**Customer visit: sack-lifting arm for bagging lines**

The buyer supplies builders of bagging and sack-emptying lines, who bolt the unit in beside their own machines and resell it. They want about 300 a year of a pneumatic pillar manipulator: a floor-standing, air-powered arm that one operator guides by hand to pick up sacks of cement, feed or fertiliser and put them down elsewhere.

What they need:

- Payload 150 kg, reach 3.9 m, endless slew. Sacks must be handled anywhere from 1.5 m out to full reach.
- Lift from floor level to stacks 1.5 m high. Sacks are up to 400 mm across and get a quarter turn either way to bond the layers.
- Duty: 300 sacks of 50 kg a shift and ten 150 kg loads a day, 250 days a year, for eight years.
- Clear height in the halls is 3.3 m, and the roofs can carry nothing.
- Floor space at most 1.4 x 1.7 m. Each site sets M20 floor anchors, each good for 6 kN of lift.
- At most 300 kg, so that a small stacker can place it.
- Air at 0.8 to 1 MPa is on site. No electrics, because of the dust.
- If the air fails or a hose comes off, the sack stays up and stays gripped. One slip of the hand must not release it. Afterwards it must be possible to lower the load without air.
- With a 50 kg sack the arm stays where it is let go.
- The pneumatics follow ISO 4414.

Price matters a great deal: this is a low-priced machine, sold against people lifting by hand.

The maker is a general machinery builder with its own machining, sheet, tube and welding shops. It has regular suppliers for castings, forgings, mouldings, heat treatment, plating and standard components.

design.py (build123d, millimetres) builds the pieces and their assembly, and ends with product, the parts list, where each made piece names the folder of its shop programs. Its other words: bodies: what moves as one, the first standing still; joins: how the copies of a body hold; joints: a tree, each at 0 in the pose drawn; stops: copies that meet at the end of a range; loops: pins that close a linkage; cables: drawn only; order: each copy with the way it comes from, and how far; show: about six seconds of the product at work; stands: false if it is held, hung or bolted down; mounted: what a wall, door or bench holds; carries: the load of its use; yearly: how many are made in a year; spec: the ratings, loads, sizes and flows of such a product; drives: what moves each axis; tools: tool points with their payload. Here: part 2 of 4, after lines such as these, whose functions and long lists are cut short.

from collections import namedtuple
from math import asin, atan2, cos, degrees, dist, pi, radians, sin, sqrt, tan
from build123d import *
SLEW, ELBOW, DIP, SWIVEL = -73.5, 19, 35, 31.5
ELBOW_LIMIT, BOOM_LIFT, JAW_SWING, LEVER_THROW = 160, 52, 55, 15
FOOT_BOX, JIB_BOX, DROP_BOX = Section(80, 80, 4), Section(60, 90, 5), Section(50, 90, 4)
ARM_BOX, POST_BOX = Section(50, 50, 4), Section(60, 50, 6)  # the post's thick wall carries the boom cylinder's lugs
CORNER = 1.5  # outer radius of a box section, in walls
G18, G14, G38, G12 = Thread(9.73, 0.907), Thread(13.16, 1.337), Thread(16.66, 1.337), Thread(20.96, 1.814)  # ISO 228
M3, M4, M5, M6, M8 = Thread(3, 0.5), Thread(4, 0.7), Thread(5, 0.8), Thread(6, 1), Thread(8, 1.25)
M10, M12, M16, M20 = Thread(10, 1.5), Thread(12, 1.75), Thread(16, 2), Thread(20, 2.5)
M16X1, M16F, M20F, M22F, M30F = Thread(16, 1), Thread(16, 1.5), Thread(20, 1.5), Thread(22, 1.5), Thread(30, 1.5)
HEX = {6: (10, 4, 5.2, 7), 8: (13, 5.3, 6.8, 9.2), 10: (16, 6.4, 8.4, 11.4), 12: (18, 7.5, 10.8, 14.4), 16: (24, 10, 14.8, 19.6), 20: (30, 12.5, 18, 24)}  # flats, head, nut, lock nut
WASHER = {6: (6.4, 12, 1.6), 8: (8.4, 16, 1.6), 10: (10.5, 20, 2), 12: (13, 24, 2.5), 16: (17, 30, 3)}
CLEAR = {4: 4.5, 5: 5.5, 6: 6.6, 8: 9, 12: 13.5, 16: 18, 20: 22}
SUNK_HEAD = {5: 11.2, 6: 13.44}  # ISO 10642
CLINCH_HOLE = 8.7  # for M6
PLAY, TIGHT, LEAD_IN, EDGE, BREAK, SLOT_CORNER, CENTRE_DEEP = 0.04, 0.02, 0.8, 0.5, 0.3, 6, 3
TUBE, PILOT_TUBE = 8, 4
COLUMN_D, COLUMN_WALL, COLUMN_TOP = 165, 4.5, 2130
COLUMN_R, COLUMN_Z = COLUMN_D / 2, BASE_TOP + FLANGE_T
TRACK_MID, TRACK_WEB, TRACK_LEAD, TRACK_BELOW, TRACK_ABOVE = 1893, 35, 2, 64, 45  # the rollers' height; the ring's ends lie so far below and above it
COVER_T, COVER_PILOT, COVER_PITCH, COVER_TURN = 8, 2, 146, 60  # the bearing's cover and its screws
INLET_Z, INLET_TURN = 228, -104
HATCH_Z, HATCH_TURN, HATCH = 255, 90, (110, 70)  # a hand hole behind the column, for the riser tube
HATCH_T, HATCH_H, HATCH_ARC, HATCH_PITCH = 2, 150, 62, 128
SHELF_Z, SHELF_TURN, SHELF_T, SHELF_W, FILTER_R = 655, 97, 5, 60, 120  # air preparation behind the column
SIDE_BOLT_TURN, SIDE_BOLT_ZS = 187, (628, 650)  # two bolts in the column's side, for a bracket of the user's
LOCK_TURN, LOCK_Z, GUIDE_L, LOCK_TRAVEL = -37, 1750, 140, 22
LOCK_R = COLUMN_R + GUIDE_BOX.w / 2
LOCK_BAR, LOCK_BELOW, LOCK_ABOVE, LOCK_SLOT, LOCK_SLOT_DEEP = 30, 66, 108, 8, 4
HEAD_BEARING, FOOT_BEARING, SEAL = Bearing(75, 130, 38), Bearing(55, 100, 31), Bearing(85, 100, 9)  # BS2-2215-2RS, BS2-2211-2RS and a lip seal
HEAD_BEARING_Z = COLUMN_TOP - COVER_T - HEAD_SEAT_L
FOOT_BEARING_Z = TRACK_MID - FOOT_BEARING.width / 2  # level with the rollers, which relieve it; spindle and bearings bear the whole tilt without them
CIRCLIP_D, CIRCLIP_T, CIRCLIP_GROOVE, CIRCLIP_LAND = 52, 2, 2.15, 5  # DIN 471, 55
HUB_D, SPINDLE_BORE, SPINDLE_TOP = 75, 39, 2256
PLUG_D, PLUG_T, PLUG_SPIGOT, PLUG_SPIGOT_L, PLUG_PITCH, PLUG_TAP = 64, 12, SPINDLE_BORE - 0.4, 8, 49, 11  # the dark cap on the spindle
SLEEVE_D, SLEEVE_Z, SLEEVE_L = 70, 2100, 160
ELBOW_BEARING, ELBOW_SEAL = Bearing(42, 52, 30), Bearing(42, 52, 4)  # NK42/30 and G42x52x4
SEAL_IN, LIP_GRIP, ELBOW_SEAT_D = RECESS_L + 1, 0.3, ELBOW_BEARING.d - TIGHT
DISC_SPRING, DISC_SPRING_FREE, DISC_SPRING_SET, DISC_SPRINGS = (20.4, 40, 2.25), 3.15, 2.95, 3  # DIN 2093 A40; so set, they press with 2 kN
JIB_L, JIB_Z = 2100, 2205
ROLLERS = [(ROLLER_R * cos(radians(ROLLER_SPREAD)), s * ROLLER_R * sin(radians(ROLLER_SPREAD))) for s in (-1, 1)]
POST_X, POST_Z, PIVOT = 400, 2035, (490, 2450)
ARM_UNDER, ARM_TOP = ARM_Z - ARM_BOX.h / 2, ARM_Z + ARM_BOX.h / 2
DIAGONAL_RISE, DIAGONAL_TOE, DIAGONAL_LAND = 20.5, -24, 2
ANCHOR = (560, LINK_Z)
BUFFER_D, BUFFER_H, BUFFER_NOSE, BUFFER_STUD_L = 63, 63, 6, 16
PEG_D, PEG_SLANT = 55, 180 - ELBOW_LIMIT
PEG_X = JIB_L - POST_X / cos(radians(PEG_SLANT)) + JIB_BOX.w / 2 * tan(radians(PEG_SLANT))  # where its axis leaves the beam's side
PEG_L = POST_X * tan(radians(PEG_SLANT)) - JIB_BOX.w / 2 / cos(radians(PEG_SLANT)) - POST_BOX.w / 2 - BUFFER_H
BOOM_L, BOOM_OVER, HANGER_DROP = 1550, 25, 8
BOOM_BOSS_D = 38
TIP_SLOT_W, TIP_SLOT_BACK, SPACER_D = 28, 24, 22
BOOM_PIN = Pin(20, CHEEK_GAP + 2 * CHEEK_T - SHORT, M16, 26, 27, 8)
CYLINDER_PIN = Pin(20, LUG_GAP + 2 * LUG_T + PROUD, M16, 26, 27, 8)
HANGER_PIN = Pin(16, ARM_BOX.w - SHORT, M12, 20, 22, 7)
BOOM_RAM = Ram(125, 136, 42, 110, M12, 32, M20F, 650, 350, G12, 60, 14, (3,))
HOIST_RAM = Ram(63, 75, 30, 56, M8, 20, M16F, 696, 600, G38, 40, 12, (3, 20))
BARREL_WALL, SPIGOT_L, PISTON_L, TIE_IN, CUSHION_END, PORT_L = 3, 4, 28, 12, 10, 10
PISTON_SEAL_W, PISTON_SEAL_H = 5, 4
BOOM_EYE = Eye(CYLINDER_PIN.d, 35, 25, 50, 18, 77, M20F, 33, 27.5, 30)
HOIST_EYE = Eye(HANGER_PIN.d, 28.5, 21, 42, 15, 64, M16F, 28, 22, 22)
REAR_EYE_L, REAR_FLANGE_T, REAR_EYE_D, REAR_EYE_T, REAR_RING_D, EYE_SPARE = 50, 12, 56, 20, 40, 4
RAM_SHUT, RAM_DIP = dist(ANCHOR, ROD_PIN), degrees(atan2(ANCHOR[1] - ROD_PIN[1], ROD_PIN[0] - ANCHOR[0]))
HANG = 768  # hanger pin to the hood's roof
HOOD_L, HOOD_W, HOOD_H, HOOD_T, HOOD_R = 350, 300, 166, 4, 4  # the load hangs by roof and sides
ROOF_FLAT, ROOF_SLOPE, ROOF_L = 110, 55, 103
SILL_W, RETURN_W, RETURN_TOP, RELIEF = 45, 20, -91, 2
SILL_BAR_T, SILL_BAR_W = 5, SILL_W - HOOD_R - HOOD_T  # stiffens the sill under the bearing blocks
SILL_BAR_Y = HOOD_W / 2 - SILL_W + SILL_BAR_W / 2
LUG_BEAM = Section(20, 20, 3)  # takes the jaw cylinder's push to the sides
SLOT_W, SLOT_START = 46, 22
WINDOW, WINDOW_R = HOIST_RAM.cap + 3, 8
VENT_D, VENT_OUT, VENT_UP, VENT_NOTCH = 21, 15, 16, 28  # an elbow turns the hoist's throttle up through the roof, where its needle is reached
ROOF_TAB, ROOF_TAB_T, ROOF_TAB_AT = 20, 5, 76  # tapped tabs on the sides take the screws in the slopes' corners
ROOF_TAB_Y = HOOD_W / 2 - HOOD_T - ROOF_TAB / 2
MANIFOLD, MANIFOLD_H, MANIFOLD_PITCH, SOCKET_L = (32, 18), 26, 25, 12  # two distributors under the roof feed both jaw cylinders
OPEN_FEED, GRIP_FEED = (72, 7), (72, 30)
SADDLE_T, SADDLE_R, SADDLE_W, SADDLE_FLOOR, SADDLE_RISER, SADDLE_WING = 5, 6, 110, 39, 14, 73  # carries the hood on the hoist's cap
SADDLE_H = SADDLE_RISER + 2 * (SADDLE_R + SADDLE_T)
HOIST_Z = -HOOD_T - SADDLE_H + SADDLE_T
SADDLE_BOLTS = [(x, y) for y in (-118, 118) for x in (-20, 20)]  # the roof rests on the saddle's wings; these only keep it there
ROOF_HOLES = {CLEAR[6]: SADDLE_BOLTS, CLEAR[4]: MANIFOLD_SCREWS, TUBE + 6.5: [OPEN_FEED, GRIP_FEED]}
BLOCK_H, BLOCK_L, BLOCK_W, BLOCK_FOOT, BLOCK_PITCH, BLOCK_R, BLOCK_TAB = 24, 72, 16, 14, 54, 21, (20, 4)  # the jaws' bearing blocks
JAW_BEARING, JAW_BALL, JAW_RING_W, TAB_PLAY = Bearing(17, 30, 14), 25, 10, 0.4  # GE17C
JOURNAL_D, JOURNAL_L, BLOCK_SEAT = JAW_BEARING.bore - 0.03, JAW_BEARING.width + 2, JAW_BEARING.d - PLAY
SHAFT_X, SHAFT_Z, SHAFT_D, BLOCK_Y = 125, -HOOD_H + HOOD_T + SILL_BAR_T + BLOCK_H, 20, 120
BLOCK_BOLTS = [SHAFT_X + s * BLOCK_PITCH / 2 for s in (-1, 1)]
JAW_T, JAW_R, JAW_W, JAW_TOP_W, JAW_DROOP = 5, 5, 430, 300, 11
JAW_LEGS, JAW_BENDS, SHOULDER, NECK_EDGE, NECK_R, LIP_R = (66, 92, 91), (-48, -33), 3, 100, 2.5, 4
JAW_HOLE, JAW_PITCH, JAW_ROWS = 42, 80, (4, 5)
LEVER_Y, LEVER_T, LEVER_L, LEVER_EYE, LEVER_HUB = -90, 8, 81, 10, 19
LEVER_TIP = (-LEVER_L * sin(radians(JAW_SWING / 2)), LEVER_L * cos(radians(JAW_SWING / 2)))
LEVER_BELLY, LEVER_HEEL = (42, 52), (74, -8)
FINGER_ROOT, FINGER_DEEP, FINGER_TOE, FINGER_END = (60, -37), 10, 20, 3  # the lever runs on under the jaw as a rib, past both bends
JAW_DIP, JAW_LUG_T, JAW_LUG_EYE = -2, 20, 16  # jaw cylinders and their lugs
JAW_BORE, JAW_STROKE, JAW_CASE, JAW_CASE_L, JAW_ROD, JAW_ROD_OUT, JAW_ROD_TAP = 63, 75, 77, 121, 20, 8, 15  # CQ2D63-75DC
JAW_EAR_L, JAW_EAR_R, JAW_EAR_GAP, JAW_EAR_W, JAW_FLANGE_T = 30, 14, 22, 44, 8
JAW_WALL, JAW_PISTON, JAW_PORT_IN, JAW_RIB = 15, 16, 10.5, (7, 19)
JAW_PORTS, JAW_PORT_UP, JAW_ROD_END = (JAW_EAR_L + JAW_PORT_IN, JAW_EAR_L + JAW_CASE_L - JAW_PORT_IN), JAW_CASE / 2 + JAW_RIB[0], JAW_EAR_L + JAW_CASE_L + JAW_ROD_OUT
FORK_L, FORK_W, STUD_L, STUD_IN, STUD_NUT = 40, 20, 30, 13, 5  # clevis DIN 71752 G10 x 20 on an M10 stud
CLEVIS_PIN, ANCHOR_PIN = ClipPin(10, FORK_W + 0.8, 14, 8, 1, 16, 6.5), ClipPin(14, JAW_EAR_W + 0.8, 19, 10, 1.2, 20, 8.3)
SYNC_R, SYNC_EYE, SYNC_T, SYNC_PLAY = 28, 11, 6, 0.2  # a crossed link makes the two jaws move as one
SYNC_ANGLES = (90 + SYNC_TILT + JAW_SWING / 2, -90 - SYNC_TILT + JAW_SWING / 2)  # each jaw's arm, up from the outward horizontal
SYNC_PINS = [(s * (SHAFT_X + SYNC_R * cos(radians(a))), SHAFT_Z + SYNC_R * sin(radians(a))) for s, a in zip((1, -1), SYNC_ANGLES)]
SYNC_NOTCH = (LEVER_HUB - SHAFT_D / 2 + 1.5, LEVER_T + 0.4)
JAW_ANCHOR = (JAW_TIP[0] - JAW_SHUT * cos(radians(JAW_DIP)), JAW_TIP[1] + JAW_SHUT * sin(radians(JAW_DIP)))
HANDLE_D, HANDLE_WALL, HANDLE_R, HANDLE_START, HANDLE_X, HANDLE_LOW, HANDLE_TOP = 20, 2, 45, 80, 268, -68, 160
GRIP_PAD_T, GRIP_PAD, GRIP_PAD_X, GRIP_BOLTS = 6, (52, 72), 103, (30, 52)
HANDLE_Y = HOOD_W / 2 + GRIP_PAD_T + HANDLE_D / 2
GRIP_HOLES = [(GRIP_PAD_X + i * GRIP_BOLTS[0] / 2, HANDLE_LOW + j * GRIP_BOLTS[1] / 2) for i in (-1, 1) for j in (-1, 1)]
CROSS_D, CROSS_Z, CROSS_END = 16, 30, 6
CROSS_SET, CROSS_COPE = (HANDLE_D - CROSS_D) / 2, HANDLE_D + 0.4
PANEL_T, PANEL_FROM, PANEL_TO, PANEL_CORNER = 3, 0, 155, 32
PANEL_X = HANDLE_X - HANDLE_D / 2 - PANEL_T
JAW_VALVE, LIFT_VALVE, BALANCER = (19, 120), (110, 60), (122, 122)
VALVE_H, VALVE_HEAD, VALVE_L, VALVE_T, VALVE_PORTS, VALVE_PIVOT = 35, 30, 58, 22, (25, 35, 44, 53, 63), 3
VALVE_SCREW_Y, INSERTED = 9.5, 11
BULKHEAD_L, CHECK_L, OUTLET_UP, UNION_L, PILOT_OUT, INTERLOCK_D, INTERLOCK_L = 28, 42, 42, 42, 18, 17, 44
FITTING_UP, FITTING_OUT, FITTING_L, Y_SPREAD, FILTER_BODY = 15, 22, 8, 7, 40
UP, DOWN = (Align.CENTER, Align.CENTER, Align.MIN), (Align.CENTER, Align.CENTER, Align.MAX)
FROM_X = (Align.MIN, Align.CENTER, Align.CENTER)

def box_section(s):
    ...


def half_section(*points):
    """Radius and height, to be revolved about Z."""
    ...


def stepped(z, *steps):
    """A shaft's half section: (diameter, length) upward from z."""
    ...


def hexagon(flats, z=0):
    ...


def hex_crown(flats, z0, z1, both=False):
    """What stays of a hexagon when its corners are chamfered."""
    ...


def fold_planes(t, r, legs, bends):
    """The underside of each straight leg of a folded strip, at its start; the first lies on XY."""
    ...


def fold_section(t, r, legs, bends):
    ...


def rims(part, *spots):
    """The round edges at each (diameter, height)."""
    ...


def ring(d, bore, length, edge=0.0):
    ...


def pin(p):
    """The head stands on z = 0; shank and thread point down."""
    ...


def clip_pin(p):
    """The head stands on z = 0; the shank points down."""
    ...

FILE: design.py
def make_rear_eye_plate():
    with BuildPart() as piece:
        with BuildSketch():
            RectangleRounded(BOOM_RAM.cap, BOOM_RAM.cap, 0.1 * BOOM_RAM.cap)
            with GridLocations(BOOM_RAM.pitch, BOOM_RAM.pitch, 2, 2):
                Circle(CLEAR[12] / 2, mode=Mode.SUBTRACT)
        extrude(amount=REAR_FLANGE_T)
    return piece.part


def make_boom_pin():
    return pin(BOOM_PIN)


def make_cylinder_pin():
    return pin(CYLINDER_PIN)


def make_hanger_pin():
    return pin(HANGER_PIN)


def make_hanger_spacer():
    return ring(SPACER_D, HANGER_PIN.d + 0.2, (ARM_BOX.w - 2 * ARM_BOX.wall - HOIST_EYE.width) / 2, 0.3)  # faced to suit the tube


# ================================================================ gripper
def roof_line(depth, inside=False):
    """How far from the middle the roof's slope is, so deep under the top."""
    slope = fold_planes(HOOD_T, HOOD_R, (ROOF_FLAT, ROOF_L), (-ROOF_SLOPE,))[1].from_local_coords((0, 0, 0 if inside else HOOD_T))
    return slope.X + (depth + slope.Z - HOOD_T) / tan(radians(ROOF_SLOPE))


def hood_side_outline():
    """The face that stays flat, up to where the three bends start."""
    x, y = HOOD_L / 2 - HOOD_R - HOOD_T, -HOOD_H + HOOD_R + HOOD_T
    knee = -(x - roof_line(0)) * tan(radians(ROOF_SLOPE))
    with BuildSketch() as sketch:
        Polygon((0, y), (x - RELIEF, y), (x - RELIEF, y + RELIEF), (x, y + RELIEF), (x, knee), (roof_line(0), 0), (0, 0), align=None)
        fillet(sketch.vertices().group_by(Axis.Y)[-1].sort_by(Axis.X)[-1], HOOD_R + HOOD_T)
        mirror(about=Plane.YZ)
    return sketch.sketch


def hood_flange(width, length):
    """A bend that starts at x = 0, with its leg; its free edges are broken."""
    with BuildPart() as piece:
        extrude(fold_section(HOOD_T, HOOD_R, (1, width - HOOD_R - HOOD_T), (90,)).moved(Pos(-1, 0)), length / 2, both=True)
        ends, tip = piece.faces().filter_by(Plane.XZ), piece.faces().sort_by(Axis.Z)[-1]
        chamfer([e for e in ends.edges() if e.bounding_box().max.X > -EDGE] + tip.edges().filter_by(Axis.Y), BREAK)
    return piece.part


def make_hood_side():
    """Its outer face is z = 0; sill and returns fold up."""
    bend = HOOD_R + HOOD_T
    x, y = HOOD_L / 2 - bend, -HOOD_H + bend
    with BuildPart() as piece:
        extrude(hood_side_outline(), HOOD_T, dir=(0, 0, 1))
        chamfer([e for e in piece.faces().sort_by(Axis.Z)[0].edges() if e.center().Y > RETURN_TOP], BREAK)
        add(Pos(0, y) * Rot(0, 0, -90) * hood_flange(SILL_W, 2 * (x - RELIEF)))
        for turn, s in ((0, 1), (180, -1)):
            add(Pos(s * x, (RETURN_TOP + y + RELIEF) / 2) * Rot(0, 0, turn) * hood_flange(RETURN_W, RETURN_TOP - y - RELIEF))
        with Locations(*[Plane.XZ.shift_origin((s * u, 0, HOOD_W / 2 - BLOCK_Y)).offset(HOOD_H) for u in BLOCK_BOLTS for s in (-1, 1)]):
            Hole(CLEAR[8] / 2, HOOD_T)
        with Locations(*GRIP_HOLES):
            Hole(CLINCH_HOLE / 2, HOOD_T)
    return piece.part


def make_mirrored_hood_side():
    with BuildPart() as piece:
        add(mirror(make_hood_side(), Plane.YZ, mode=Mode.PRIVATE))
    return piece.part


def roof_openings():
    """In the roof's flat: the hoist's window with the notch for its throttle, and the round holes."""
    with BuildSketch() as sketch:
        RectangleRounded(WINDOW, WINDOW, WINDOW_R)
        SlotCenterPoint((-HOIST_RAM.cap / 2, 0), (-HOIST_RAM.cap / 2 - VENT_OUT, 0), VENT_NOTCH)
        for d, spots in ROOF_HOLES.items():
            with Locations(*spots):
                Circle(d / 2)
    return sketch.sketch


def roof_tab_spots():
    """On the underside of the roof's slopes."""
    slope = fold_planes(HOOD_T, HOOD_R, (ROOF_FLAT, ROOF_L), (-ROOF_SLOPE,))[1].location
    return [Rot(0, 0, turn) * slope * Pos(ROOF_TAB_AT, s * cos(radians(turn)) * ROOF_TAB_Y) for s in (-1, 1) for turn in (0, 180)]


def make_hood_roof():
    """The underside of its flat is z = 0."""
    shape = (HOOD_T, HOOD_R, (ROOF_FLAT, ROOF_L), (-ROOF_SLOPE,))
    with BuildPart() as piece:
        extrude(fold_section(*shape), HOOD_W / 2 - HOOD_T, both=True)
        mirror(about=Plane.YZ)
        with Locations(*[Rot(0, 0, turn) * fold_planes(*shape)[1].location * Pos(SLOT_START, LEVER_Y) for turn in (0, 180)]):
            Box(ROOF_L, SLOT_W, 3 * HOOD_T, align=FROM_X, mode=Mode.SUBTRACT)  # the levers swing in these slots
        with Locations(*roof_tab_spots()):
            Hole(CLEAR[6] / 2, 2 * HOOD_T)
        extrude(roof_openings(), HOOD_T, mode=Mode.SUBTRACT)
    return piece.part


def make_roof_tab():
    with BuildPart() as piece:
        Box(ROOF_TAB, ROOF_TAB, ROOF_TAB_T, align=UP)
        Hole(M6.d / 2, ROOF_TAB_T)
    return piece.part


def make_saddle():
    """Its X runs across the hood; the underside of its floor is z = 0."""
    with BuildPart() as piece:
        extrude(fold_section(SADDLE_T, SADDLE_R, (SADDLE_FLOOR, SADDLE_RISER, SADDLE_WING), (90, -90)), SADDLE_W / 2, both=True)
        mirror(about=Plane.YZ)
        with GridLocations(HOIST_RAM.pitch, HOIST_RAM.pitch, 2, 2):
            Hole(CLEAR[8] / 2, SADDLE_T)
        with Locations(*[(y, x, SADDLE_H) for x, y in SADDLE_BOLTS]):
            Hole(M6.d / 2, SADDLE_T)
    return piece.part


def make_sill_bar():
    with BuildPart() as piece:
        with BuildSketch():
            Rectangle(HOOD_L - 2 * (HOOD_R + HOOD_T + RELIEF), SILL_BAR_W)
            with Locations(*[(s * u, BLOCK_Y - SILL_BAR_Y) for u in BLOCK_BOLTS for s in (-1, 1)]):
                Circle(CLEAR[8] / 2, mode=Mode.SUBTRACT)
            with Locations(*[(s * SHAFT_X, BLOCK_Y - SILL_BAR_Y) for s in (-1, 1)]):  # the blocks' tabs stand in these
                Rectangle(BLOCK_TAB[0] + TAB_PLAY, BLOCK_W + TAB_PLAY, mode=Mode.SUBTRACT)
        extrude(amount=SILL_BAR_T)
    return piece.part


def make_bearing_block():
    """Its axis is Z, its sole y = -BLOCK_H; it is tapped for bolts from under the sill."""
    with BuildPart() as piece:
        with BuildSketch():
            with Locations((0, -BLOCK_H)):
                Rectangle(BLOCK_L, BLOCK_FOOT, align=(Align.CENTER, Align.MIN))
                Rectangle(2 * BLOCK_R, BLOCK_H, align=(Align.CENTER, Align.MIN))
                Rectangle(*BLOCK_TAB, align=(Align.CENTER, Align.MAX))
            Circle(BLOCK_R)
        extrude(amount=BLOCK_W)
        Hole(BLOCK_SEAT / 2, BLOCK_W)
        with Locations(*[Pos(s * BLOCK_PITCH / 2, -BLOCK_H, BLOCK_W / 2) * Rot(90, 0, 0) for s in (-1, 1)]):
            Hole(M8.d / 2, BLOCK_FOOT)
    return piece.part


def make_lug_beam():
    with BuildPart() as piece:
        extrude(box_section(LUG_BEAM), HOOD_W / 2 - HOOD_T, both=True)
    return piece.part


def make_jaw_cylinder_lug():
    """In the hood's own length and height; it lies against the roof's slope and the lug beam."""
    x, z = -JAW_ANCHOR[0], JAW_ANCHOR[1]
    low = z - JAW_LUG_EYE
    with BuildPart() as piece:
        with BuildSketch() as outline:
            Polygon((x - JAW_LUG_EYE, low), (roof_line(-low, True) - 4, low), (roof_line(-low - 6, True), low + 6), (roof_line(3 * HOOD_T, True), -3 * HOOD_T), (ROOF_FLAT, -3 * HOOD_T),
                    (ROOF_FLAT, -HOOD_T - LUG_BEAM.h), (x - JAW_LUG_EYE, -HOOD_T - LUG_BEAM.h), align=None)
            fillet(outline.vertices().group_by(Axis.X)[0].sort_by(Axis.Y)[0], JAW_LUG_EYE)
        extrude(amount=JAW_LUG_T)
        with Locations((x, z)):
            Hole(ANCHOR_PIN.d / 2, JAW_LUG_T)
    return piece.part


def make_jaw():
    """The inner face of its neck is z = 0."""
    neck, upper, lower = fold_planes(JAW_T, JAW_R, JAW_LEGS, JAW_BENDS)
    near = LEVER_Y + LEVER_T / 2
    with BuildPart() as piece:
        extrude(fold_section(JAW_T, JAW_R, JAW_LEGS, JAW_BENDS), JAW_W / 2, both=True)
        with BuildSketch(upper) as scrap:  # neck, shoulders and flare
            for edge, s in ((near, -1), (NECK_EDGE, 1)):
                Polygon(*[(-JAW_W, edge), (SHOULDER, edge), (SHOULDER, s * JAW_TOP_W / 2), (JAW_LEGS[1] - SHOULDER, s * JAW_W / 2), (-JAW_W, s * JAW_W / 2)][::s], align=None)
            fillet(scrap.vertices().sort_by_distance((SHOULDER, NECK_EDGE))[0], NECK_R)
        extrude(amount=JAW_W, both=True, mode=Mode.SUBTRACT)
        Box(*SYNC_NOTCH, 3 * JAW_T, align=FROM_X, mode=Mode.SUBTRACT)  # for the link's arm
        for panel, leg, count in zip((upper, lower), JAW_LEGS[1:], JAW_ROWS):
            with Locations(panel.location * Pos(leg / 2, 0)):
                with GridLocations(0, JAW_PITCH, 1, count):
                    Hole(JAW_HOLE / 2, JAW_T)
        fillet(piece.edges().filter_by(Axis(lower.origin, lower.z_dir)).group_by(Axis(lower.origin, lower.x_dir))[-1], LIP_R)
    return piece.part

def make_jaw_shaft():
    half, end = BLOCK_Y - JAW_BEARING.width / 2, JOURNAL_L
    with BuildPart() as piece:
        revolve(stepped(-half - end, (JOURNAL_D, end), (SHAFT_D, 2 * half), (JOURNAL_D, end)), Axis.Z)
        chamfer(rims(piece, (JOURNAL_D, -half - end), (JOURNAL_D, half + end)), LEAD_IN)
    return piece.part


def jaw_seat():
    """Where the jaw lies on its shaft."""
    return Rot(0, JAW_DROOP, 0) * Pos(SHAFT_D / 2, 0, -JAW_T / 2)


def on_jaw(leg, along, off=0):
    """A point by the inner face of one of the jaw's legs, seen along the shaft."""
    spot = (jaw_seat() * fold_planes(JAW_T, JAW_R, JAW_LEGS, JAW_BENDS)[leg].location * Pos(along, 0, off)).position
    return spot.X, spot.Z


def make_jaw_lever():
    along = Vector(*LEVER_TIP).normalized()
    inward, tip = Vector(-along.Y, along.X), Vector(*LEVER_TIP)
    with BuildPart() as piece:
        with BuildSketch():
            with BuildLine():
                ThreePointArc(LEVER_HEEL, LEVER_BELLY, tip + (0, LEVER_EYE))
                RadiusArc(tip + (0, LEVER_EYE), tip + inward * LEVER_EYE, -LEVER_EYE)
                Line(tip + inward * LEVER_EYE, inward * LEVER_HUB)
                RadiusArc(inward * LEVER_HUB, (0, -LEVER_HUB), -LEVER_HUB)
                Polyline((0, -LEVER_HUB), FINGER_ROOT, on_jaw(1, JAW_LEGS[1], -FINGER_DEEP), on_jaw(2, FINGER_TOE, -FINGER_END), on_jaw(2, FINGER_TOE), on_jaw(2, 0))
                Polyline(on_jaw(2, 0), on_jaw(1, JAW_LEGS[1]), on_jaw(1, SHOULDER), on_jaw(1, SHOULDER, JAW_T), LEVER_HEEL)
            make_face()
            Circle(SHAFT_D / 2 + 0.15, mode=Mode.SUBTRACT)
        extrude(amount=LEVER_T, dir=(0, 0, 1))
        with Locations(LEVER_TIP):
            Hole(CLEVIS_PIN.d / 2, LEVER_T)
    return piece.part


def make_link_arm():
    flank = 90 - degrees(asin((LEVER_HUB - SYNC_EYE) / SYNC_R))
    with BuildPart() as piece:
        with BuildSketch():
            with BuildLine():
                hub, eye = CenterArc((0, 0), LEVER_HUB, flank, 360 - 2 * flank), CenterArc((SYNC_R, 0), SYNC_EYE, -flank, 2 * flank)
                Line(hub @ 1, eye @ 0)
                Line(eye @ 1, hub @ 0)
            make_face()
            Circle(SHAFT_D / 2 + 0.15, mode=Mode.SUBTRACT)
        extrude(amount=LEVER_T, dir=(0, 0, 1))
        with Locations((SYNC_R, 0)):
            Hole(CLEVIS_PIN.d / 2, LEVER_T)
    return piece.part


def make_jaw_link():
    with BuildPart() as piece:
        with BuildSketch():
            SlotCenterToCenter(dist(*SYNC_PINS), 2 * SYNC_EYE)
        extrude(amount=SYNC_T)
        with GridLocations(dist(*SYNC_PINS), 0, 2, 1):
            Hole(CLEVIS_PIN.d / 2, SYNC_T)
    return piece.part


def make_clevis_pin():
    return clip_pin(CLEVIS_PIN)


def make_anchor_pin():
    return clip_pin(ANCHOR_PIN)


def make_handle():
    half = [(HANDLE_START, HANDLE_Y, HANDLE_LOW), (HANDLE_X, HANDLE_Y, HANDLE_LOW), (HANDLE_X, HANDLE_Y, HANDLE_TOP)]
    corners = [(x, -y, z) for x, y, z in half] + half[::-1]
    with BuildPart() as piece:
        with BuildLine():
            FilletPolyline(*corners, radius=HANDLE_R)
        with BuildSketch(Plane(corners[0], z_dir=(1, 0, 0))):
            Circle(HANDLE_D / 2)
            Circle(HANDLE_D / 2 - HANDLE_WALL, mode=Mode.SUBTRACT)
        sweep()
    return piece.part


def make_cross_bar():
    with BuildPart() as piece:
        with BuildSketch(Plane.YZ):
            Circle(CROSS_D / 2)
            Circle(CROSS_D / 2 - HANDLE_WALL, mode=Mode.SUBTRACT)
        extrude(amount=HANDLE_Y - CROSS_END, both=True)
        with Locations(*[(s * HANDLE_Y, -CROSS_SET) for s in (-1, 1)]):  # coped to the handle
            Hole(CROSS_COPE / 2, HANDLE_D)
    return piece.part


def make_handle_pad():
    with BuildPart() as piece:
        with BuildSketch():
            RectangleRounded(*GRIP_PAD, 6)
            with GridLocations(*GRIP_BOLTS, 2, 2):
                Circle(CLEAR[6] / 2, mode=Mode.SUBTRACT)
        extrude(amount=GRIP_PAD_T)
    return piece.part


def make_valve_plate():
    with BuildPart() as piece:
        with BuildSketch() as outline:
            with Locations((PANEL_FROM, CROSS_Z)):
                Rectangle(PANEL_TO - PANEL_FROM, HANDLE_TOP - CROSS_Z, align=Align.MIN)
            fillet(outline.vertices().group_by(Axis.X)[-1].sort_by(Axis.Y)[-1], PANEL_CORNER)
            with Locations(JAW_VALVE, LIFT_VALVE, BALANCER):
                Circle(M22F.d / 2 + 0.25, mode=Mode.SUBTRACT)
        extrude(amount=PANEL_T)
    return piece.part


# ================================================================ bought: fasteners and bearings
def bolt(d, length):
    flats, head = HEX[d][:2]
    with BuildPart() as piece:
        extrude(hexagon(flats), head)
        revolve(hex_crown(flats, 0, head), Axis.Z, mode=Mode.INTERSECT)
        Cylinder(d / 2, length, align=DOWN)
        chamfer(rims(piece, (d, -length)), 0.6)
    return piece.part


def cap_screw(d, length, head):
    with BuildPart() as piece:
        revolve(stepped(-length, (d, length), (head, d)), Axis.Z)
        extrude(hexagon(0.8 * d, d), -0.55 * d, mode=Mode.SUBTRACT)
        chamfer(rims(piece, (d, -length), (head, d)), 0.06 * d)
    return piece.part


def sunk_screw(d, length):
    head = SUNK_HEAD[d]
    with BuildPart() as piece:
        revolve(half_section((0, -length), (d / 2, -length), (d / 2, (d - head) / 2), (head / 2, 0), (0, 0)), Axis.Z)
        extrude(hexagon(d - 2), -0.45 * d, mode=Mode.SUBTRACT)
        chamfer(rims(piece, (d, -length)), 0.1 * d)
    return piece.part


def button_screw(d, length):
    with BuildPart() as piece:
        revolve(stepped(-length, (d, length), (1.9 * d, 0.55 * d)), Axis.Z)
        fillet(rims(piece, (1.9 * d, 0.55 * d)), 0.47 * d)
        extrude(hexagon(0.6 * d, 0.55 * d), -0.35 * d, mode=Mode.SUBTRACT)
        chamfer(rims(piece, (d, -length)), 0.1 * d)
    return piece.part


def make_stud():
    with BuildPart() as piece:
        Cylinder(M10.d / 2, STUD_L, align=DOWN)
    return piece.part


def make_clinch_nut():
    with BuildPart() as piece:
        revolve(stepped(-0.9, (CLINCH_HOLE, 0.9), (11, 4)), Axis.Z)
        Hole(M6.d / 2, 5)
    return piece.part


def nut(d, flats, high, collar=0.0):
    with BuildPart() as piece:
        extrude(hexagon(flats), high)
        revolve(hex_crown(flats, 0, high, both=True), Axis.Z, mode=Mode.INTERSECT)
        if collar:
            revolve(half_section((0, high), (0.47 * flats, high), (0.47 * flats, collar - 1), (0.4 * flats, collar), (0, collar)), Axis.Z)
        Hole(d / 2, 2 * high + collar)
    return piece.part


def lock_nut(d):
    return nut(d, HEX[d][0], *HEX[d][2:])


def washer(d, sizes=WASHER):
    bore, outside, t = sizes[d]
    return ring(outside, bore, t)


def e_clip(p):
    with BuildPart() as piece:
        with BuildSketch():
            Circle(p.clip_d / 2)
            Circle(p.groove / 2, mode=Mode.SUBTRACT)
            Rectangle(p.clip_d, p.mouth, align=(Align.MIN, Align.CENTER), mode=Mode.SUBTRACT)
        extrude(amount=p.clip_t)
    return piece.part


def make_circlip():
    with BuildPart() as piece:
        with BuildSketch():
            with Locations((-1, 0)):
                Circle(CIRCLIP_D / 2 + 4)
            with PolarLocations(CIRCLIP_D / 2 + 3.6, 2, -11, 44):
                Circle(3.5)
                Circle(1.25, mode=Mode.SUBTRACT)
            Circle(CIRCLIP_D / 2, mode=Mode.SUBTRACT)
            Rectangle(CIRCLIP_D, 4, align=(Align.MIN, Align.CENTER), mode=Mode.SUBTRACT)
        extrude(amount=CIRCLIP_T)
    return piece.part


def inner_ring(b, ball, corner):
    """With its rollers or balls, which run in a sphere; z = 0 is its middle."""
    with BuildPart() as piece:
        Sphere(ball / 2)
        Box(b.d, b.d, b.width, mode=Mode.INTERSECT)
        Hole(b.bore / 2, b.width)
        chamfer(rims(piece, (b.bore, -b.width / 2), (b.bore, b.width / 2)), corner)
    return piece.part


def outer_ring(b, ball, corner, width=None):
    width = width or b.width
    with BuildPart() as piece:
        Cylinder(b.d / 2, width)
        Sphere(ball / 2 + 0.02, mode=Mode.SUBTRACT)
        chamfer(rims(piece, (b.d, -width / 2), (b.d, width / 2)), corner)
    return piece.part


def make_lip_seal():
    lip, seat = SEAL.bore / 2, SEAL.d / 2
    with BuildPart() as piece:
        revolve(half_section((lip + 1, SEAL.width), (seat, SEAL.width), (seat, 0), (seat - 2, 0), (seat - 2, 6), (lip + 3, 6), (lip + 3, 1), (lip, 1), (lip, 3)), Axis.Z)
    return piece.part


def make_elbow_seal():
    """Its back is z = 0; the lip points down."""
    lip, seat, wide = ELBOW_SEAL.bore / 2, ELBOW_SEAL.d / 2, ELBOW_SEAL.width
    with BuildPart() as piece:
        revolve(half_section((lip + 1, 0), (seat, 0), (seat, -wide), (seat - 1.5, -wide), (seat - 1.5, -1.5), (lip + 2, -1.5), (lip + 1, 0.5 - wide), (lip - LIP_GRIP, 0.5 - wide), (lip + 0.5, -2)), Axis.Z)
    return piece.part


def make_disc_spring():
    """As it is set; its rim stands on z = 0."""
    (bore, d, t), high = DISC_SPRING, DISC_SPRING_SET
    with BuildPart() as piece:
        revolve(half_section((d / 2, 0), (d / 2, t), (bore / 2 + 1, high), (bore / 2, high), (bore / 2, high - t), (d / 2 - 1, 0)), Axis.Z)
    return piece.part


def make_grease_nipple():
    with BuildPart() as piece:
        revolve(stepped(-5, (M6.d, 5), (4.5, 7), (6.5, 3)), Axis.Z)
        extrude(hexagon(7), 3)
    return piece.part


def make_buffer():
    """Its steel plate stands on z = 0; the stud points down."""
    with BuildPart() as piece:
        revolve(stepped(-BUFFER_STUD_L, (M10.d, BUFFER_STUD_L), (BUFFER_D, BUFFER_H)), Axis.Z)
        fillet(rims(piece, (BUFFER_D, BUFFER_H)), BUFFER_NOSE)
        chamfer(rims(piece, (M10.d, -BUFFER_STUD_L)), LEAD_IN)
    return piece.part


def make_lock_screw():
    """Its tip is z = 0."""
    with BuildPart() as piece:
        revolve(stepped(0, (LOCK_SLOT - 0.1, 5), (M10.d, 21), (18, 18)), Axis.Z)
        with Locations((0, 0, 35)):
            Cylinder(4, 60, rotation=(0, 90, 0))
    return piece.part


# ================================================================ bought: cylinders, along Z from the rear face, ports toward +X
def cylinder_cap(ram, front):
    """Its outer face is z = 0, the barrel's spigot points up."""
    with BuildPart() as piece:
        with BuildSketch():
            RectangleRounded(ram.cap, ram.cap, 0.1 * ram.cap)
        extrude(amount=ram.cap_l)
        chamfer(piece.faces().sort_by(Axis.Z)[0].edges(), 1)
        Cylinder(ram.bore / 2, ram.cap_l + SPIGOT_L, align=UP)
        if front:
            Cylinder(ram.boss / 2, ram.boss_l, align=DOWN)
            revolve(stepped(-ram.boss_l, (ram.rod + 8, 6), (ram.rod + 0.06, ram.boss_l + 6)), Axis.Z, mode=Mode.SUBTRACT)
        with Locations((0, 0, ram.cap_l + SPIGOT_L)):
            Hole(ram.rod / 2 + 4, ram.cap_l - 6)  # cushion chamber
        with GridLocations(ram.pitch, ram.pitch, 2, 2):
            Hole(ram.tie.d / 2, ram.cap_l)
        with Locations(Plane((ram.cap / 2, 0, ram.cap_l / 2), z_dir=(1, 0, 0))):
            CounterBoreHole(4, ram.port.d / 2, PORT_L + 2, ram.cap / 2)
        with Locations(Plane((ram.cap / 2, 0.2 * ram.cap + 3, ram.cap_l / 2), z_dir=(1, 0, 0))):
            Hole(3, 2)  # cushion screw
    return piece.part


def barrel(ram):
    return ring(ram.bore + 2 * BARREL_WALL, ram.bore, ram.body - 2 * ram.cap_l)


def tie_rod(ram):
    with BuildPart() as piece:
        Cylinder(ram.tie.d / 2, ram.body - 2 * ram.cap_l + 2 * TIE_IN, align=UP)
    return piece.part


def piston(ram):
    with BuildPart() as piece:
        Cylinder(ram.bore / 2 - 0.05, PISTON_L, align=UP)
        for z in ram.seals:
            revolve(half_section((ram.bore / 2 - PISTON_SEAL_H, z), (ram.bore / 2, z), (ram.bore / 2, z + PISTON_SEAL_W), (ram.bore / 2 - PISTON_SEAL_H, z + PISTON_SEAL_W)), Axis.Z, mode=Mode.SUBTRACT)
        Hole(ram.thread.d / 2, PISTON_L)
    return piece.part


def piston_seal(ram):
    return ring(ram.bore, ram.bore - 2 * PISTON_SEAL_H, PISTON_SEAL_W, 0.8)


def rod_length(ram, eye, reach):
    return reach - eye.length + eye.deep - EYE_SPARE - ram.cap_l - SPIGOT_L


def piston_stack(ram):
    """A piston, or two with a stop tube between them: all that the stroke leaves of the barrel."""
    return ram.body - 2 * (ram.cap_l + SPIGOT_L) - ram.stroke


def piston_rod(ram, eye, reach):
    """z = 0 is the piston's rear face; reach runs from the cylinder's rear face to the rod end's pin."""
    thread_l, spear = 2 * ram.thread.d + 2, ram.cap_l - CUSHION_END
    plain = rod_length(ram, eye, reach) - thread_l - piston_stack(ram) - spear
    with BuildPart() as piece:
        revolve(stepped(-spear, (ram.rod + 6, spear), (ram.thread.d, piston_stack(ram)), (ram.rod + 6, spear), (ram.rod, plain), (ram.thread.d, thread_l)), Axis.Z)
    return piece.part


def make_stop_tube():  # it travels with the rod, so that each piston reaches its cushion
    return ring(BOOM_RAM.rod + 6, BOOM_RAM.thread.d, piston_stack(BOOM_RAM) - 2 * PISTON_L)


def rod_end(eye):
    """Its pin lies along X; the shank points down."""
    with BuildPart() as piece:
        Cylinder(eye.head / 2, eye.head_w, rotation=(0, 90, 0))
        revolve(half_section((0, -eye.length), (eye.shank / 2, -eye.length), (eye.shank / 2, -eye.head / 2 - 6), (eye.head_w / 2 - 1, -eye.head / 2 + 3), (0, -eye.head / 2 + 3)), Axis.Z)
        extrude(hexagon(eye.flats + 0.2, -eye.length), 10)
        Sphere(eye.ball / 2 + 0.02, rotation=(0, 90, 0), mode=Mode.SUBTRACT)
        with Locations((0, 0, -eye.length)):
            Hole(eye.thread.d / 2, eye.deep)
    return piece.part


def eye_ball(eye):
    with BuildPart() as piece:
        Sphere(eye.ball / 2, rotation=(0, 90, 0))
        Box(eye.width, eye.ball + 2, eye.ball + 2, mode=Mode.INTERSECT)
        Cylinder(eye.bore / 2, eye.width, rotation=(0, 90, 0), mode=Mode.SUBTRACT)
    return piece.part


def make_rear_eye_ring():
    """Its pin lies along X."""
    with BuildPart() as piece:
        Cylinder(REAR_RING_D / 2, BOOM_EYE.head_w, rotation=(0, 90, 0))
        Sphere(BOOM_EYE.ball / 2 + 0.02, rotation=(0, 90, 0), mode=Mode.SUBTRACT)
    return piece.part


def make_jaw_cylinder():
    """Along Z from the pin of its rear clevis, which lies along Y; the ports face +X."""
    with BuildPart() as piece:
        with BuildSketch(Plane.XY.offset(JAW_EAR_L - JAW_FLANGE_T)):
            RectangleRounded(JAW_CASE, JAW_CASE, 7)
        extrude(amount=JAW_FLANGE_T + JAW_CASE_L)
        with Locations((JAW_CASE / 2, 0, JAW_EAR_L)):
            Box(*JAW_RIB, JAW_CASE_L, align=(Align.MIN, Align.CENTER, Align.MIN))
        Cylinder(JAW_EAR_R, JAW_EAR_W, rotation=(90, 0, 0))
        Box(2 * JAW_EAR_R, JAW_EAR_W, JAW_EAR_L, align=UP)
        Box(3 * JAW_EAR_R, JAW_EAR_GAP, 2 * (JAW_EAR_L - JAW_FLANGE_T), mode=Mode.SUBTRACT)
        Cylinder(ANCHOR_PIN.d / 2 + 0.01, JAW_EAR_W, rotation=(90, 0, 0), mode=Mode.SUBTRACT)
        revolve(stepped(JAW_EAR_L + JAW_WALL - 6, (JAW_BORE - 10, 6), (JAW_BORE, JAW_STROKE + JAW_PISTON), (JAW_BORE - 10, 6), (JAW_ROD + 0.06, JAW_WALL)), Axis.Z, mode=Mode.SUBTRACT)
        with Locations(*[Plane((JAW_PORT_UP, 0, z), z_dir=(1, 0, 0)) for z in JAW_PORTS]):
            CounterBoreHole(1.5, G14.d / 2, PORT_L - 1, JAW_PORT_UP / 2)
    return piece.part


def make_jaw_cylinder_rod():
    start = JAW_EAR_L + JAW_WALL
    with BuildPart() as piece:
        revolve(stepped(start, (JAW_BORE - 0.1, JAW_PISTON), (JAW_ROD, JAW_ROD_END - start - JAW_PISTON)), Axis.Z)
        with Locations((0, 0, JAW_ROD_END)):
            Hole(M10.d / 2, JAW_ROD_TAP)
    return piece.part


def make_clevis():
    with BuildPart() as piece:
        with Locations((0, 0, FORK_W / 2 + 2)):
            Box(FORK_W, FORK_W, FORK_L - 3, align=DOWN)
        fillet(piece.edges().filter_by(Axis.Y).group_by(Axis.Z)[-1], 8)
        Cylinder(FORK_W / 2 - 1, FORK_L, align=DOWN)
        Box(FORK_W, FORK_W / 2, FORK_L, mode=Mode.SUBTRACT)
        Cylinder(CLEVIS_PIN.d / 2, FORK_W, rotation=(90, 0, 0), mode=Mode.SUBTRACT)
        Cylinder(M10.d / 2, FORK_L, align=DOWN, mode=Mode.SUBTRACT)
    return piece.part


# ================================================================ bought: air; a fitting's thread points down from z = 0
def socket(start, way, length, tube=TUBE):
    """A push-in end, as a feature of the part being built."""
    with Locations(Plane(start, z_dir=way)):
        Cylinder(tube / 2 + 2.5, length - 3, align=UP)
        Cylinder(tube / 2 + 1, length - 1, align=UP)
    with Locations(Plane(start, z_dir=way).offset(length)):
        Cylinder(tube / 2 + 2.8, 1.5, align=DOWN)


def passage(start, way, length, tube=TUBE):
    with Locations(Plane(start, z_dir=way)):
        Cylinder(tube / 2 - 1, length, align=UP, mode=Mode.SUBTRACT)
    with Locations(Plane(start, z_dir=way).offset(length)):
        Cylinder(tube / 2, INSERTED + 1, align=DOWN, mode=Mode.SUBTRACT)


def elbow_fitting(up=FITTING_UP, tube=TUBE):
    with BuildPart() as piece:
        revolve(stepped(-FITTING_L, (G14.d, FITTING_L), (14, up + 7)), Axis.Z)
        fillet(rims(piece, (14, up + 7)), 3)
        extrude(hexagon(15), up - 9)
        socket((0, 0, up), (1, 0, 0), FITTING_OUT, tube)
        passage((0, 0, up), (1, 0, 0), FITTING_OUT, tube)
        with Locations((0, 0, -FITTING_L)):
            Cylinder(TUBE / 2, FITTING_L + up + 4, align=UP, mode=Mode.SUBTRACT)
    return piece.part


def make_lift_throttle():
    with BuildPart() as piece:
        add(elbow_fitting())
        extrude(hexagon(7, FITTING_UP + 7), 3)  # the needle's lock nut
    return piece.part


def make_jaw_throttle():
    """It meters the air that leaves the cylinder; a thin end on its line side faces -Y."""
    with BuildPart() as piece:
        add(make_lift_throttle())
        with Locations((0, 0, FITTING_UP + 7)):
            Cylinder(2, 6, align=UP)  # the needle
        socket((0, -4, FITTING_UP), (0, -1, 0), PILOT_OUT, PILOT_TUBE)
        passage((0, 0, FITTING_UP), (0, -1, 0), PILOT_OUT + 4, PILOT_TUBE)
    return piece.part


def make_vent_elbow():
    """Its tapped end faces +X."""
    mouth = Plane((VENT_UP, 0, VENT_OUT), z_dir=(1, 0, 0))
    with BuildPart() as piece:
        Cylinder(G38.d / 2, PORT_L, align=DOWN)
        Cylinder(VENT_D / 2 - 1, VENT_OUT, align=UP)
        with Locations(mouth):
            Cylinder(VENT_D / 2, VENT_UP + VENT_D / 2, align=DOWN)
            CounterBoreHole(5, G38.d / 2, PORT_L - 1, VENT_UP + 5)
        with Locations((0, 0, -PORT_L)):
            Cylinder(4, PORT_L + VENT_OUT, align=UP, mode=Mode.SUBTRACT)
    return piece.part


def straight_fitting(body, length):
    with BuildPart() as piece:
        Cylinder(G14.d / 2, FITTING_L, align=DOWN)
        extrude(hexagon(body), length - 14)
        socket((0, 0, 0), (0, 0, 1), length)
        passage((0, 0, -FITTING_L), (0, 0, 1), length + FITTING_L)
    return piece.part


def make_inlet_union():
    """A push-in end on each side of the column's wall."""
    with BuildPart() as piece:
        Cylinder(M16X1.d / 2, BULKHEAD_L - 6, align=DOWN)
        extrude(hexagon(19), 8)
        ends = (((0, 0, 1), FITTING_OUT), ((0, 0, -1), BULKHEAD_L))
        for way, length in ends:
            socket((0, 0, 0), way, length)
        for way, length in ends:
            passage((0, 0, 0), way, length)
    return piece.part


def free_fitting(*ends, tube=TUBE, length=FITTING_OUT):
    with BuildPart() as piece:
        Sphere(tube / 2 + 3.5)
        for way in ends:
            socket((0, 0, 0), way, length, tube)
        for way in ends:
            passage((0, 0, 0), way, length, tube)
    return piece.part


def make_y_fitting():
    """One end down, two up."""
    ends = [((0, 0, 0), (0, 0, -1)), ((-Y_SPREAD, 0, 0), (0, 0, 1)), ((Y_SPREAD, 0, 0), (0, 0, 1))]
    with BuildPart() as piece:
        with BuildSketch():
            SlotCenterToCenter(2 * Y_SPREAD, 15)
        extrude(amount=7, both=True)
        for start, way in ends:
            socket(start, way, FITTING_OUT)
        for start, way in ends:
            passage(start, way, FITTING_OUT)
        Box(2 * Y_SPREAD + 7, 7, 6, mode=Mode.SUBTRACT)
    return piece.part


def make_line_check_valve():
    with BuildPart() as piece:
        Cylinder(7.5, 30)
        for s in (-1, 1):
            socket((0, 0, 0), (0, 0, s), FITTING_OUT + 2)
        for s in (-1, 1):
            passage((0, 0, 0), (0, 0, s), FITTING_OUT + 2)
    return piece.part


def silencer(thread):
    with BuildPart() as piece:
        Cylinder(thread.d / 2, 6, align=DOWN)
        extrude(hexagon(round(thread.d) + 2), 4)
        revolve(half_section((0, 4), (thread.d / 2, 4), (thread.d / 2 - 1.5, 11), (0, 11)), Axis.Z)
        with Locations((0, 0, -6)):
            Hole(thread.d / 4, 13)
    return piece.part


def throttle_silencer(thread):
    with BuildPart() as piece:
        add(silencer(thread))
        extrude(hexagon(8, 11), 2.5)
        with Locations((0, 0, 11)):
            Cylinder(2.5, 5, align=UP)  # the needle
    return piece.part


def holding_valve(thread, length=PORT_L, throttled=False):
    """The line comes in from +X, the pilot from +Y. The button on top lets the cylinder's air out slowly, for as long as it is pressed."""
    top = FITTING_UP + 11
    with BuildPart() as piece:
        with BuildSketch():
            RectangleRounded(24, 24, 5)
        extrude(amount=top)
        Cylinder(thread.d / 2, length, align=DOWN)
        with Locations((-5 * throttled, 0, top)):
            Cylinder(6, 4, align=UP)  # a guard rings the button
            Cylinder(5, 4, align=UP, mode=Mode.SUBTRACT)
            Cylinder(4, 3.5, align=UP)
        if throttled:
            with Locations((6.5, 0, top)):
                Cylinder(3.5, 2.5, align=UP)
                Cylinder(2, 5, align=UP)  # the needle
        socket((0, 0, FITTING_UP), (1, 0, 0), FITTING_OUT + 6)
        socket((0, 8, FITTING_UP), (0, 1, 0), PILOT_OUT, PILOT_TUBE)
        passage((0, 8, FITTING_UP), (0, 1, 0), PILOT_OUT, PILOT_TUBE)
        passage((0, 0, FITTING_UP), (1, 0, 0), FITTING_OUT + 6)
        with Locations((0, 0, -length)):
            Cylinder(4, length + FITTING_UP + 4, align=UP, mode=Mode.SUBTRACT)
    return piece.part


def make_release_interlock():
    """The line leaves toward +X; the pilot comes in on top."""
    with BuildPart() as piece:
        revolve(stepped(-FITTING_L, (G14.d, FITTING_L), (INTERLOCK_D, INTERLOCK_L - PILOT_OUT + 3)), Axis.Z)
        socket((0, 0, FITTING_UP), (1, 0, 0), FITTING_OUT)
        socket((0, 0, INTERLOCK_L - PILOT_OUT), (0, 0, 1), PILOT_OUT, PILOT_TUBE)
        passage((0, 0, INTERLOCK_L - PILOT_OUT), (0, 0, 1), PILOT_OUT, PILOT_TUBE)
        passage((0, 0, FITTING_UP), (1, 0, 0), FITTING_OUT)
        with Locations((0, 0, -FITTING_L)):
            Cylinder(TUBE / 2, FITTING_L + FITTING_UP + 4, align=UP, mode=Mode.SUBTRACT)
    return piece.part


def make_distributor():
    """It hangs under the roof, z = 0: one end in from above, two out below."""
    middle = -MANIFOLD_H / 2
    ends = [((0, 0, middle), (0, 0, 1))] + [((s * Y_SPREAD, 0, middle), (0, 0, -1)) for s in (-1, 1)]
    with BuildPart() as piece:
        with BuildSketch():
            RectangleRounded(*MANIFOLD, 2)
        extrude(amount=-MANIFOLD_H)
        for start, way in ends:
            socket(start, way, SOCKET_L - middle)
        for start, way in ends:
            passage(start, way, SOCKET_L - middle)
        with Locations((0, 0, middle)):
            Box(2 * Y_SPREAD + 7, 7, 4, mode=Mode.SUBTRACT)
        with GridLocations(MANIFOLD_PITCH, 0, 2, 1):
            Hole(M4.d / 2, PORT_L - 1)
    return piece.part


def make_union_stem():
    with BuildPart() as piece:
        revolve(stepped(-FITTING_L, (G14.d, FITTING_L), (12, 21)), Axis.Z)
        extrude(hexagon(17), 7)
        Hole(TUBE / 2 - 1, 30)
    return piece.part


def make_union_head():
    with BuildPart() as piece:
        revolve(stepped(7.2, (17, 20)), Axis.Z)
        socket((0, 0, 20), (0, 0, 1), UNION_L - 20)
        passage((0, 0, 20), (0, 0, 1), UNION_L - 20)
        revolve(stepped(7, (12.04, 14.05)), Axis.Z, mode=Mode.SUBTRACT)
    return piece.part


def make_filter_regulator():
    """Its neck rises through the shelf from z = 0; the air runs from +Y to -Y."""
    with BuildPart() as piece:
        with BuildSketch():
            RectangleRounded(FILTER_BODY, FILTER_BODY, 5)
        extrude(amount=-FILTER_BODY)
        revolve(stepped(-125, (10, 15), (34, 110), (M30F.d, 14), (28, 32)), Axis.Z)
        fillet(rims(piece, (34, -110)), 10)
        with Locations(Plane((FILTER_BODY / 2, 0, -FILTER_BODY / 2), z_dir=(1, 0, 0))):  # gauge
            Cylinder(6, 10, align=UP)
            with Locations((0, 0, 8)):
                Cylinder(19, 18, align=UP)
        with Locations(*[Plane((0, s * FILTER_BODY / 2, -FILTER_BODY / 2), z_dir=(0, s, 0)) for s in (-1, 1)]):
            CounterBoreHole(4, G14.d / 2, PORT_L, FILTER_BODY / 2)
    return piece.part


def make_shut_off_valve():
    with BuildPart() as piece:
        revolve(stepped(-FITTING_L, (G14.d, FITTING_L), (16, 12), (26, 26), (16, 14), (12, 6), (9, 4), (11, 12)), Axis.Z)  # ends in a quick-coupling plug
        extrude(hexagon(19), 7)
        Hole(3.5, 80)
    return piece.part


def make_valve_head():
    """The panel's rear face is z = 0."""
    with BuildPart() as piece:
        Box(VALVE_HEAD, VALVE_H, VALVE_HEAD, align=DOWN)
        chamfer(piece.edges().filter_by(Axis.Z).group_by(Axis.X)[0], 4)
        Cylinder(M22F.d / 2, 12, align=UP)
        with Locations((0, 0, VALVE_PIVOT)):
            Sphere(6.05, mode=Mode.SUBTRACT)
        with Locations(*[Plane((-VALVE_HEAD / 2, s * VALVE_SCREW_Y, -VALVE_HEAD / 2 - 6), z_dir=(-1, 0, 0)) for s in (-1, 1)]):
            CounterBoreHole(1.7, 3, 3, VALVE_HEAD)
        with BuildSketch(Plane.XZ):  # the lever's gate
            Polygon((-3.2, VALVE_PIVOT), (3.2, VALVE_PIVOT), (3.2 + 10 * tan(radians(LEVER_THROW)), VALVE_PIVOT + 10), (-3.2 - 10 * tan(radians(LEVER_THROW)), VALVE_PIVOT + 10), align=None)
        extrude(amount=3.1, both=True, mode=Mode.SUBTRACT)
    return piece.part


def valve_port(k, s):
    return Plane((VALVE_PORTS[k], s * VALVE_H / 2, -VALVE_HEAD / 2), x_dir=(0, 0, -1), z_dir=(0, s, 0))


JAW_VALVE_PORTS = [(0, 1, G18), (2, 1, G14), (4, 1, G18), (1, -1, G14), (3, -1, G14)]  # exhaust, supply, exhaust above; open and grip below
LIFT_VALVE_PORTS = [(k, -s, thread) for k, s, thread in JAW_VALVE_PORTS]  # the other way up: lift and pilot above


def valve_body(ports):
    with BuildPart() as piece:
        with Locations((VALVE_HEAD / 2, 0, -VALVE_HEAD / 2)):
            Box(VALVE_L, VALVE_H, VALVE_T, align=FROM_X)
        chamfer(piece.edges().filter_by(Axis.X), 1)
        for k, s, thread in ports:
            with Locations(valve_port(k, s)):
                CounterBoreHole(3, thread.d / 2, PORT_L - 1, VALVE_H / 2)
        with Locations(*[Plane((VALVE_HEAD / 2, s * VALVE_SCREW_Y, -VALVE_HEAD / 2 - 6), z_dir=(-1, 0, 0)) for s in (-1, 1)]):
            Hole(M3.d / 2, 4.5)
        with Locations((VALVE_HEAD / 2, 0, -VALVE_HEAD / 2)):  # spool bore
            Cylinder(4, 2 * VALVE_L - 6, rotation=(0, 90, 0), mode=Mode.SUBTRACT)
    return piece.part


def make_valve_lever():
    with BuildPart() as piece:
        Sphere(6)
        revolve(half_section((0, 0), (3, 0), (3, 13), (9, 16), (9, 20), (5, 25), (7.5, 46), (5, 50), (0, 50)), Axis.Z)
    return piece.part


def make_balance_regulator():
    """The panel's rear face is z = 0; in at the back, out toward +X."""
    with BuildPart() as piece:
        with BuildSketch():
            RectangleRounded(VALVE_H, VALVE_H, 5)
        extrude(amount=-VALVE_H)
        revolve(stepped(0, (M22F.d, 12), (20, 24)), Axis.Z)
        for mouth, way in (((0, 0, -VALVE_H), (0, 0, -1)), ((VALVE_H / 2, 0, -VALVE_H / 2), (1, 0, 0))):
            with Locations(Plane(mouth, z_dir=way)):
                CounterBoreHole(3, G14.d / 2, PORT_L - 1, VALVE_H / 2 + 4)
    return piece.part


def make_handle_plug():
    with BuildPart() as piece:
        revolve(stepped(-12, (HANDLE_D - 2 * HANDLE_WALL + PLAY, 12), (HANDLE_D, 3)), Axis.Z)
        fillet(rims(piece, (HANDLE_D, 3)), 2)
        with Locations((0, 0, -12)):
            Hole(HANDLE_D / 2 - 2 * HANDLE_WALL, 12)
    return piece.part


def cable_tie(s):
    """Round a box section along X, and the tubes that lie on top of it."""
    with BuildPart() as piece:
        with BuildSketch(Plane.YZ):
            RectangleRounded(s.w + 2.4, s.h + 2.4, CORNER * s.wall + 1.2)
            with Locations((0, s.h / 2)):
                Trapezoid(s.w - 4, TUBE + 2.2, 45, align=(Align.CENTER, Align.MIN))
                Trapezoid(s.w - 7.4, TUBE + 1, 45, align=(Align.CENTER, Align.MIN), mode=Mode.SUBTRACT)
            RectangleRounded(s.w, s.h, CORNER * s.wall, mode=Mode.SUBTRACT)
        extrude(amount=2.4, both=True)
        with Locations((0, 0, s.h / 2 + TUBE + 1)):
            Box(7, 7, 5, align=UP)
    return piece.part


# ================================================================ where the links stand
X, Y, Z = Vector(1, 0, 0), Vector(0, 1, 0), Vector(0, 0, 1)


def put(origin, x, z):
    """A place by its origin and the ways of its own X and Z."""
    return Plane(origin, x_dir=x, z_dir=z).location


def at(frame, *point):
    return list((frame * Pos(*point)).position)


def way(frame, *direction):
    return [round(v, 12) for v in (frame * Pos(*direction)).position - frame.position]


FLOOR, FLIP = Location(), Rot(180, 0, 0)
LOCK = Rot(0, 0, LOCK_TURN) * Pos(LOCK_R, 0, LOCK_Z)
SHELF = Rot(0, 0, SHELF_TURN) * Pos(0, 0, SHELF_Z)
FILTER = SHELF * Pos(FILTER_R, 0, 0)

FILTER_IN, FILTER_OUT = [FILTER * put((0, s * FILTER_BODY / 2, -FILTER_BODY / 2), X, s * Y) for s in (1, -1)]
INLET = Rot(0, 0, INLET_TURN) * put((COLUMN_R, 0, INLET_Z), -Y, X)
HATCH_COVER = Rot(0, 0, HATCH_TURN - HATCH_ARC / 2) * put((COLUMN_R, 0, HATCH_Z), Y, X)
HATCH_SCREWS = [Rot(0, 0, HATCH_TURN) * put((COLUMN_R + HATCH_T, 0, HATCH_Z + s * HATCH_PITCH / 2), Y, X) for s in (-1, 1)]
SIDE_BOLTS = [Rot(0, 0, SIDE_BOLT_TURN) * put((COLUMN_R, 0, z), Y, X) for z in SIDE_BOLT_ZS]
COVER_SCREWS = [Rot(0, 0, COVER_TURN + 90 * k) * Pos(COVER_PITCH / 2, 0, COLUMN_TOP) for k in range(4)]
JIB = Rot(0, 0, SLEW)
HEAD_RINGS, FOOT_RINGS = JIB * Pos(0, 0, HEAD_BEARING_Z + HEAD_BEARING.width / 2), JIB * Pos(0, 0, FOOT_BEARING_Z + FOOT_BEARING.width / 2)
UNION, OUTLET = JIB * Pos(0, 0, SPINDLE_TOP - PLUG_SPIGOT_L) * FLIP, JIB * Pos(0, 0, SPINDLE_TOP + PLUG_T)
FRAME = JIB * Pos(JIB_L, 0, 0) * Rot(0, 0, ELBOW)
DIAGONAL = FRAME * Pos(DIAGONAL_TOE, 0, ARM_TOP) * Rot(0, -DIAGONAL_RISE, 0) * Pos(0, 0, DIAGONAL_LAND)
BOOM = FRAME * Pos(PIVOT[0], 0, PIVOT[1]) * Rot(0, DIP, 0)
RAM_PIN = FRAME * Pos(ANCHOR[0], 0, ANCHOR[1]) * Rot(0, RAM_DIP, 0) * put((0, 0, 0), Y, X)
RAM, RAM_TIP = RAM_PIN * Pos(0, 0, REAR_EYE_L), RAM_PIN * Pos(0, 0, RAM_SHUT)
TIP = BOOM * Pos(BOOM_L, 0, -HANGER_DROP) * Rot(0, -DIP, 0)
HANGER = TIP * Rot(0, 0, 90)
PLUMB = Pos(TIP.position) * Pos(0, 0, -HANG)
HOOD = PLUMB * Rot(0, 0, SWIVEL)
HOIST = HOOD * Pos(0, 0, HOIST_Z)
SIDES = [HOOD, HOOD * Rot(0, 0, 180)]
JAWS = [side * Pos(SHAFT_X, 0, SHAFT_Z) for side in SIDES]
JAW_RAMS = [side * Pos(JAW_ANCHOR[0], LEVER_Y, JAW_ANCHOR[1]) * Rot(0, JAW_DIP, 0) * put((0, 0, 0), -Z, X) for side in SIDES]
JAW_HOLDS, JAW_THROTTLES = [[ram * put((JAW_PORT_UP, 0, z), Y, X) for ram in JAW_RAMS] for z in JAW_PORTS]
LINK_ARMS = [jaw * Rot(0, -angle, 0) * put((0, LEVER_T / 2, 0), X, -Y) for jaw, angle in zip(JAWS, SYNC_ANGLES)]
SYNC_AXES = [HOOD * Pos(x, 0, z) for x, z in SYNC_PINS]
SYNC = HOOD * put((sum(x for x, z in SYNC_PINS) / 2, 0, sum(z for x, z in SYNC_PINS) / 2), (SYNC_PINS[0][0] - SYNC_PINS[1][0], 0, SYNC_PINS[0][1] - SYNC_PINS[1][1]), Y)
MANIFOLDS = [HOOD * Pos(x, y, -HOOD_T) for x, y in (OPEN_FEED, GRIP_FEED)]
ROOF_TABS = [HOOD * Pos(0, 0, -HOOD_T) * spot for spot in roof_tab_spots()]
PANEL = HOOD * put((PANEL_X, 0, 0), Y, X)
VALVES = [PANEL * Pos(*JAW_VALVE), PANEL * Pos(*LIFT_VALVE)]
REGULATOR = PANEL * Pos(*BALANCER)
REGULATOR_IN = REGULATOR * Pos(0, 0, -VALVE_H) * FLIP
PORTS = [(valve * valve_port(k, s).location, thread) for valve, ports in zip(VALVES, (JAW_VALVE_PORTS, LIFT_VALVE_PORTS)) for k, s, thread in ports]
JAW_P, JAW_OPEN, JAW_GRIP, LIFT_P, LIFT_LINE, LIFT_PILOT = [place for place, thread in PORTS if thread == G14]
REGULATOR_OUT = REGULATOR * put((VALVE_H / 2, 0, -VALVE_H / 2), -Z, X)
VALVE_ELBOWS = [JAW_P, JAW_GRIP, LIFT_P, REGULATOR_OUT]
VALVE_SILENCERS = [place for place, thread in PORTS if thread == G18]
BOOM_HOLD = RAM * put((BOOM_RAM.cap / 2, 0, BOOM_RAM.cap_l / 2), -Y, X)
BOOM_VENT = RAM * put((BOOM_RAM.cap / 2, 0, BOOM_RAM.body - BOOM_RAM.cap_l / 2), Y, X)
HOIST_HOLD = HOIST * put((HOIST_RAM.cap / 2, 0, HOIST_RAM.body - HOIST_RAM.cap_l / 2), -Z, X)
VENT_ELBOW = HOIST * put((-HOIST_RAM.cap / 2, 0, HOIST_RAM.cap_l / 2), Z, -X)
HOIST_VENT = VENT_ELBOW * put((VENT_UP, 0, VENT_OUT), Y, X)
Y_FITTINGS = [HOOD * put((HOIST_RAM.cap / 2 + FITTING_UP, -Y_SPREAD, 580), Y, Z), HOOD * put((85, 35, 285), Y, (-0.5, 0, -1))]
COUPLINGS = [BOOM * Pos(480, 33, -58), BOOM * put((1285, -16, 34), (1, 0.3, 0), Z), PLUMB * Pos(-45, 75, 617)]
PILOT_TEES = [HOIST_HOLD * put((0, 62, FITTING_UP), Z, -Y), LIFT_PILOT * put((FITTING_OUT + PILOT_OUT + 8, 0, FITTING_UP), X, -Z)]
JAW_CHECK = JAW_P * put((FITTING_OUT + 38, 0, FITTING_UP), Y, X)
ELBOW_ENDS = [JIB * Pos(JIB_L, 0, SLEEVE_Z) * FLIP, JIB * Pos(JIB_L, 0, SLEEVE_Z + SLEEVE_L)]
STOP_PEGS = [JIB * Pos(PEG_X, s * JIB_BOX.w / 2, JIB_Z) * Rot(0, 0, -s * PEG_SLANT) * put((0, 0, 0), s * Y, X) for s in (-1, 1)]
BUFFERS = [peg * put((PEG_L, 0, 0), Y, X) for peg in STOP_PEGS]
BOOM_NIPPLE = BOOM * put((0.1 - BOOM_BOSS_D / 2, 0, 0), Y, -X)
AXLES = [JIB * Pos(x, y, TRACK_MID) for x, y in ROLLERS]
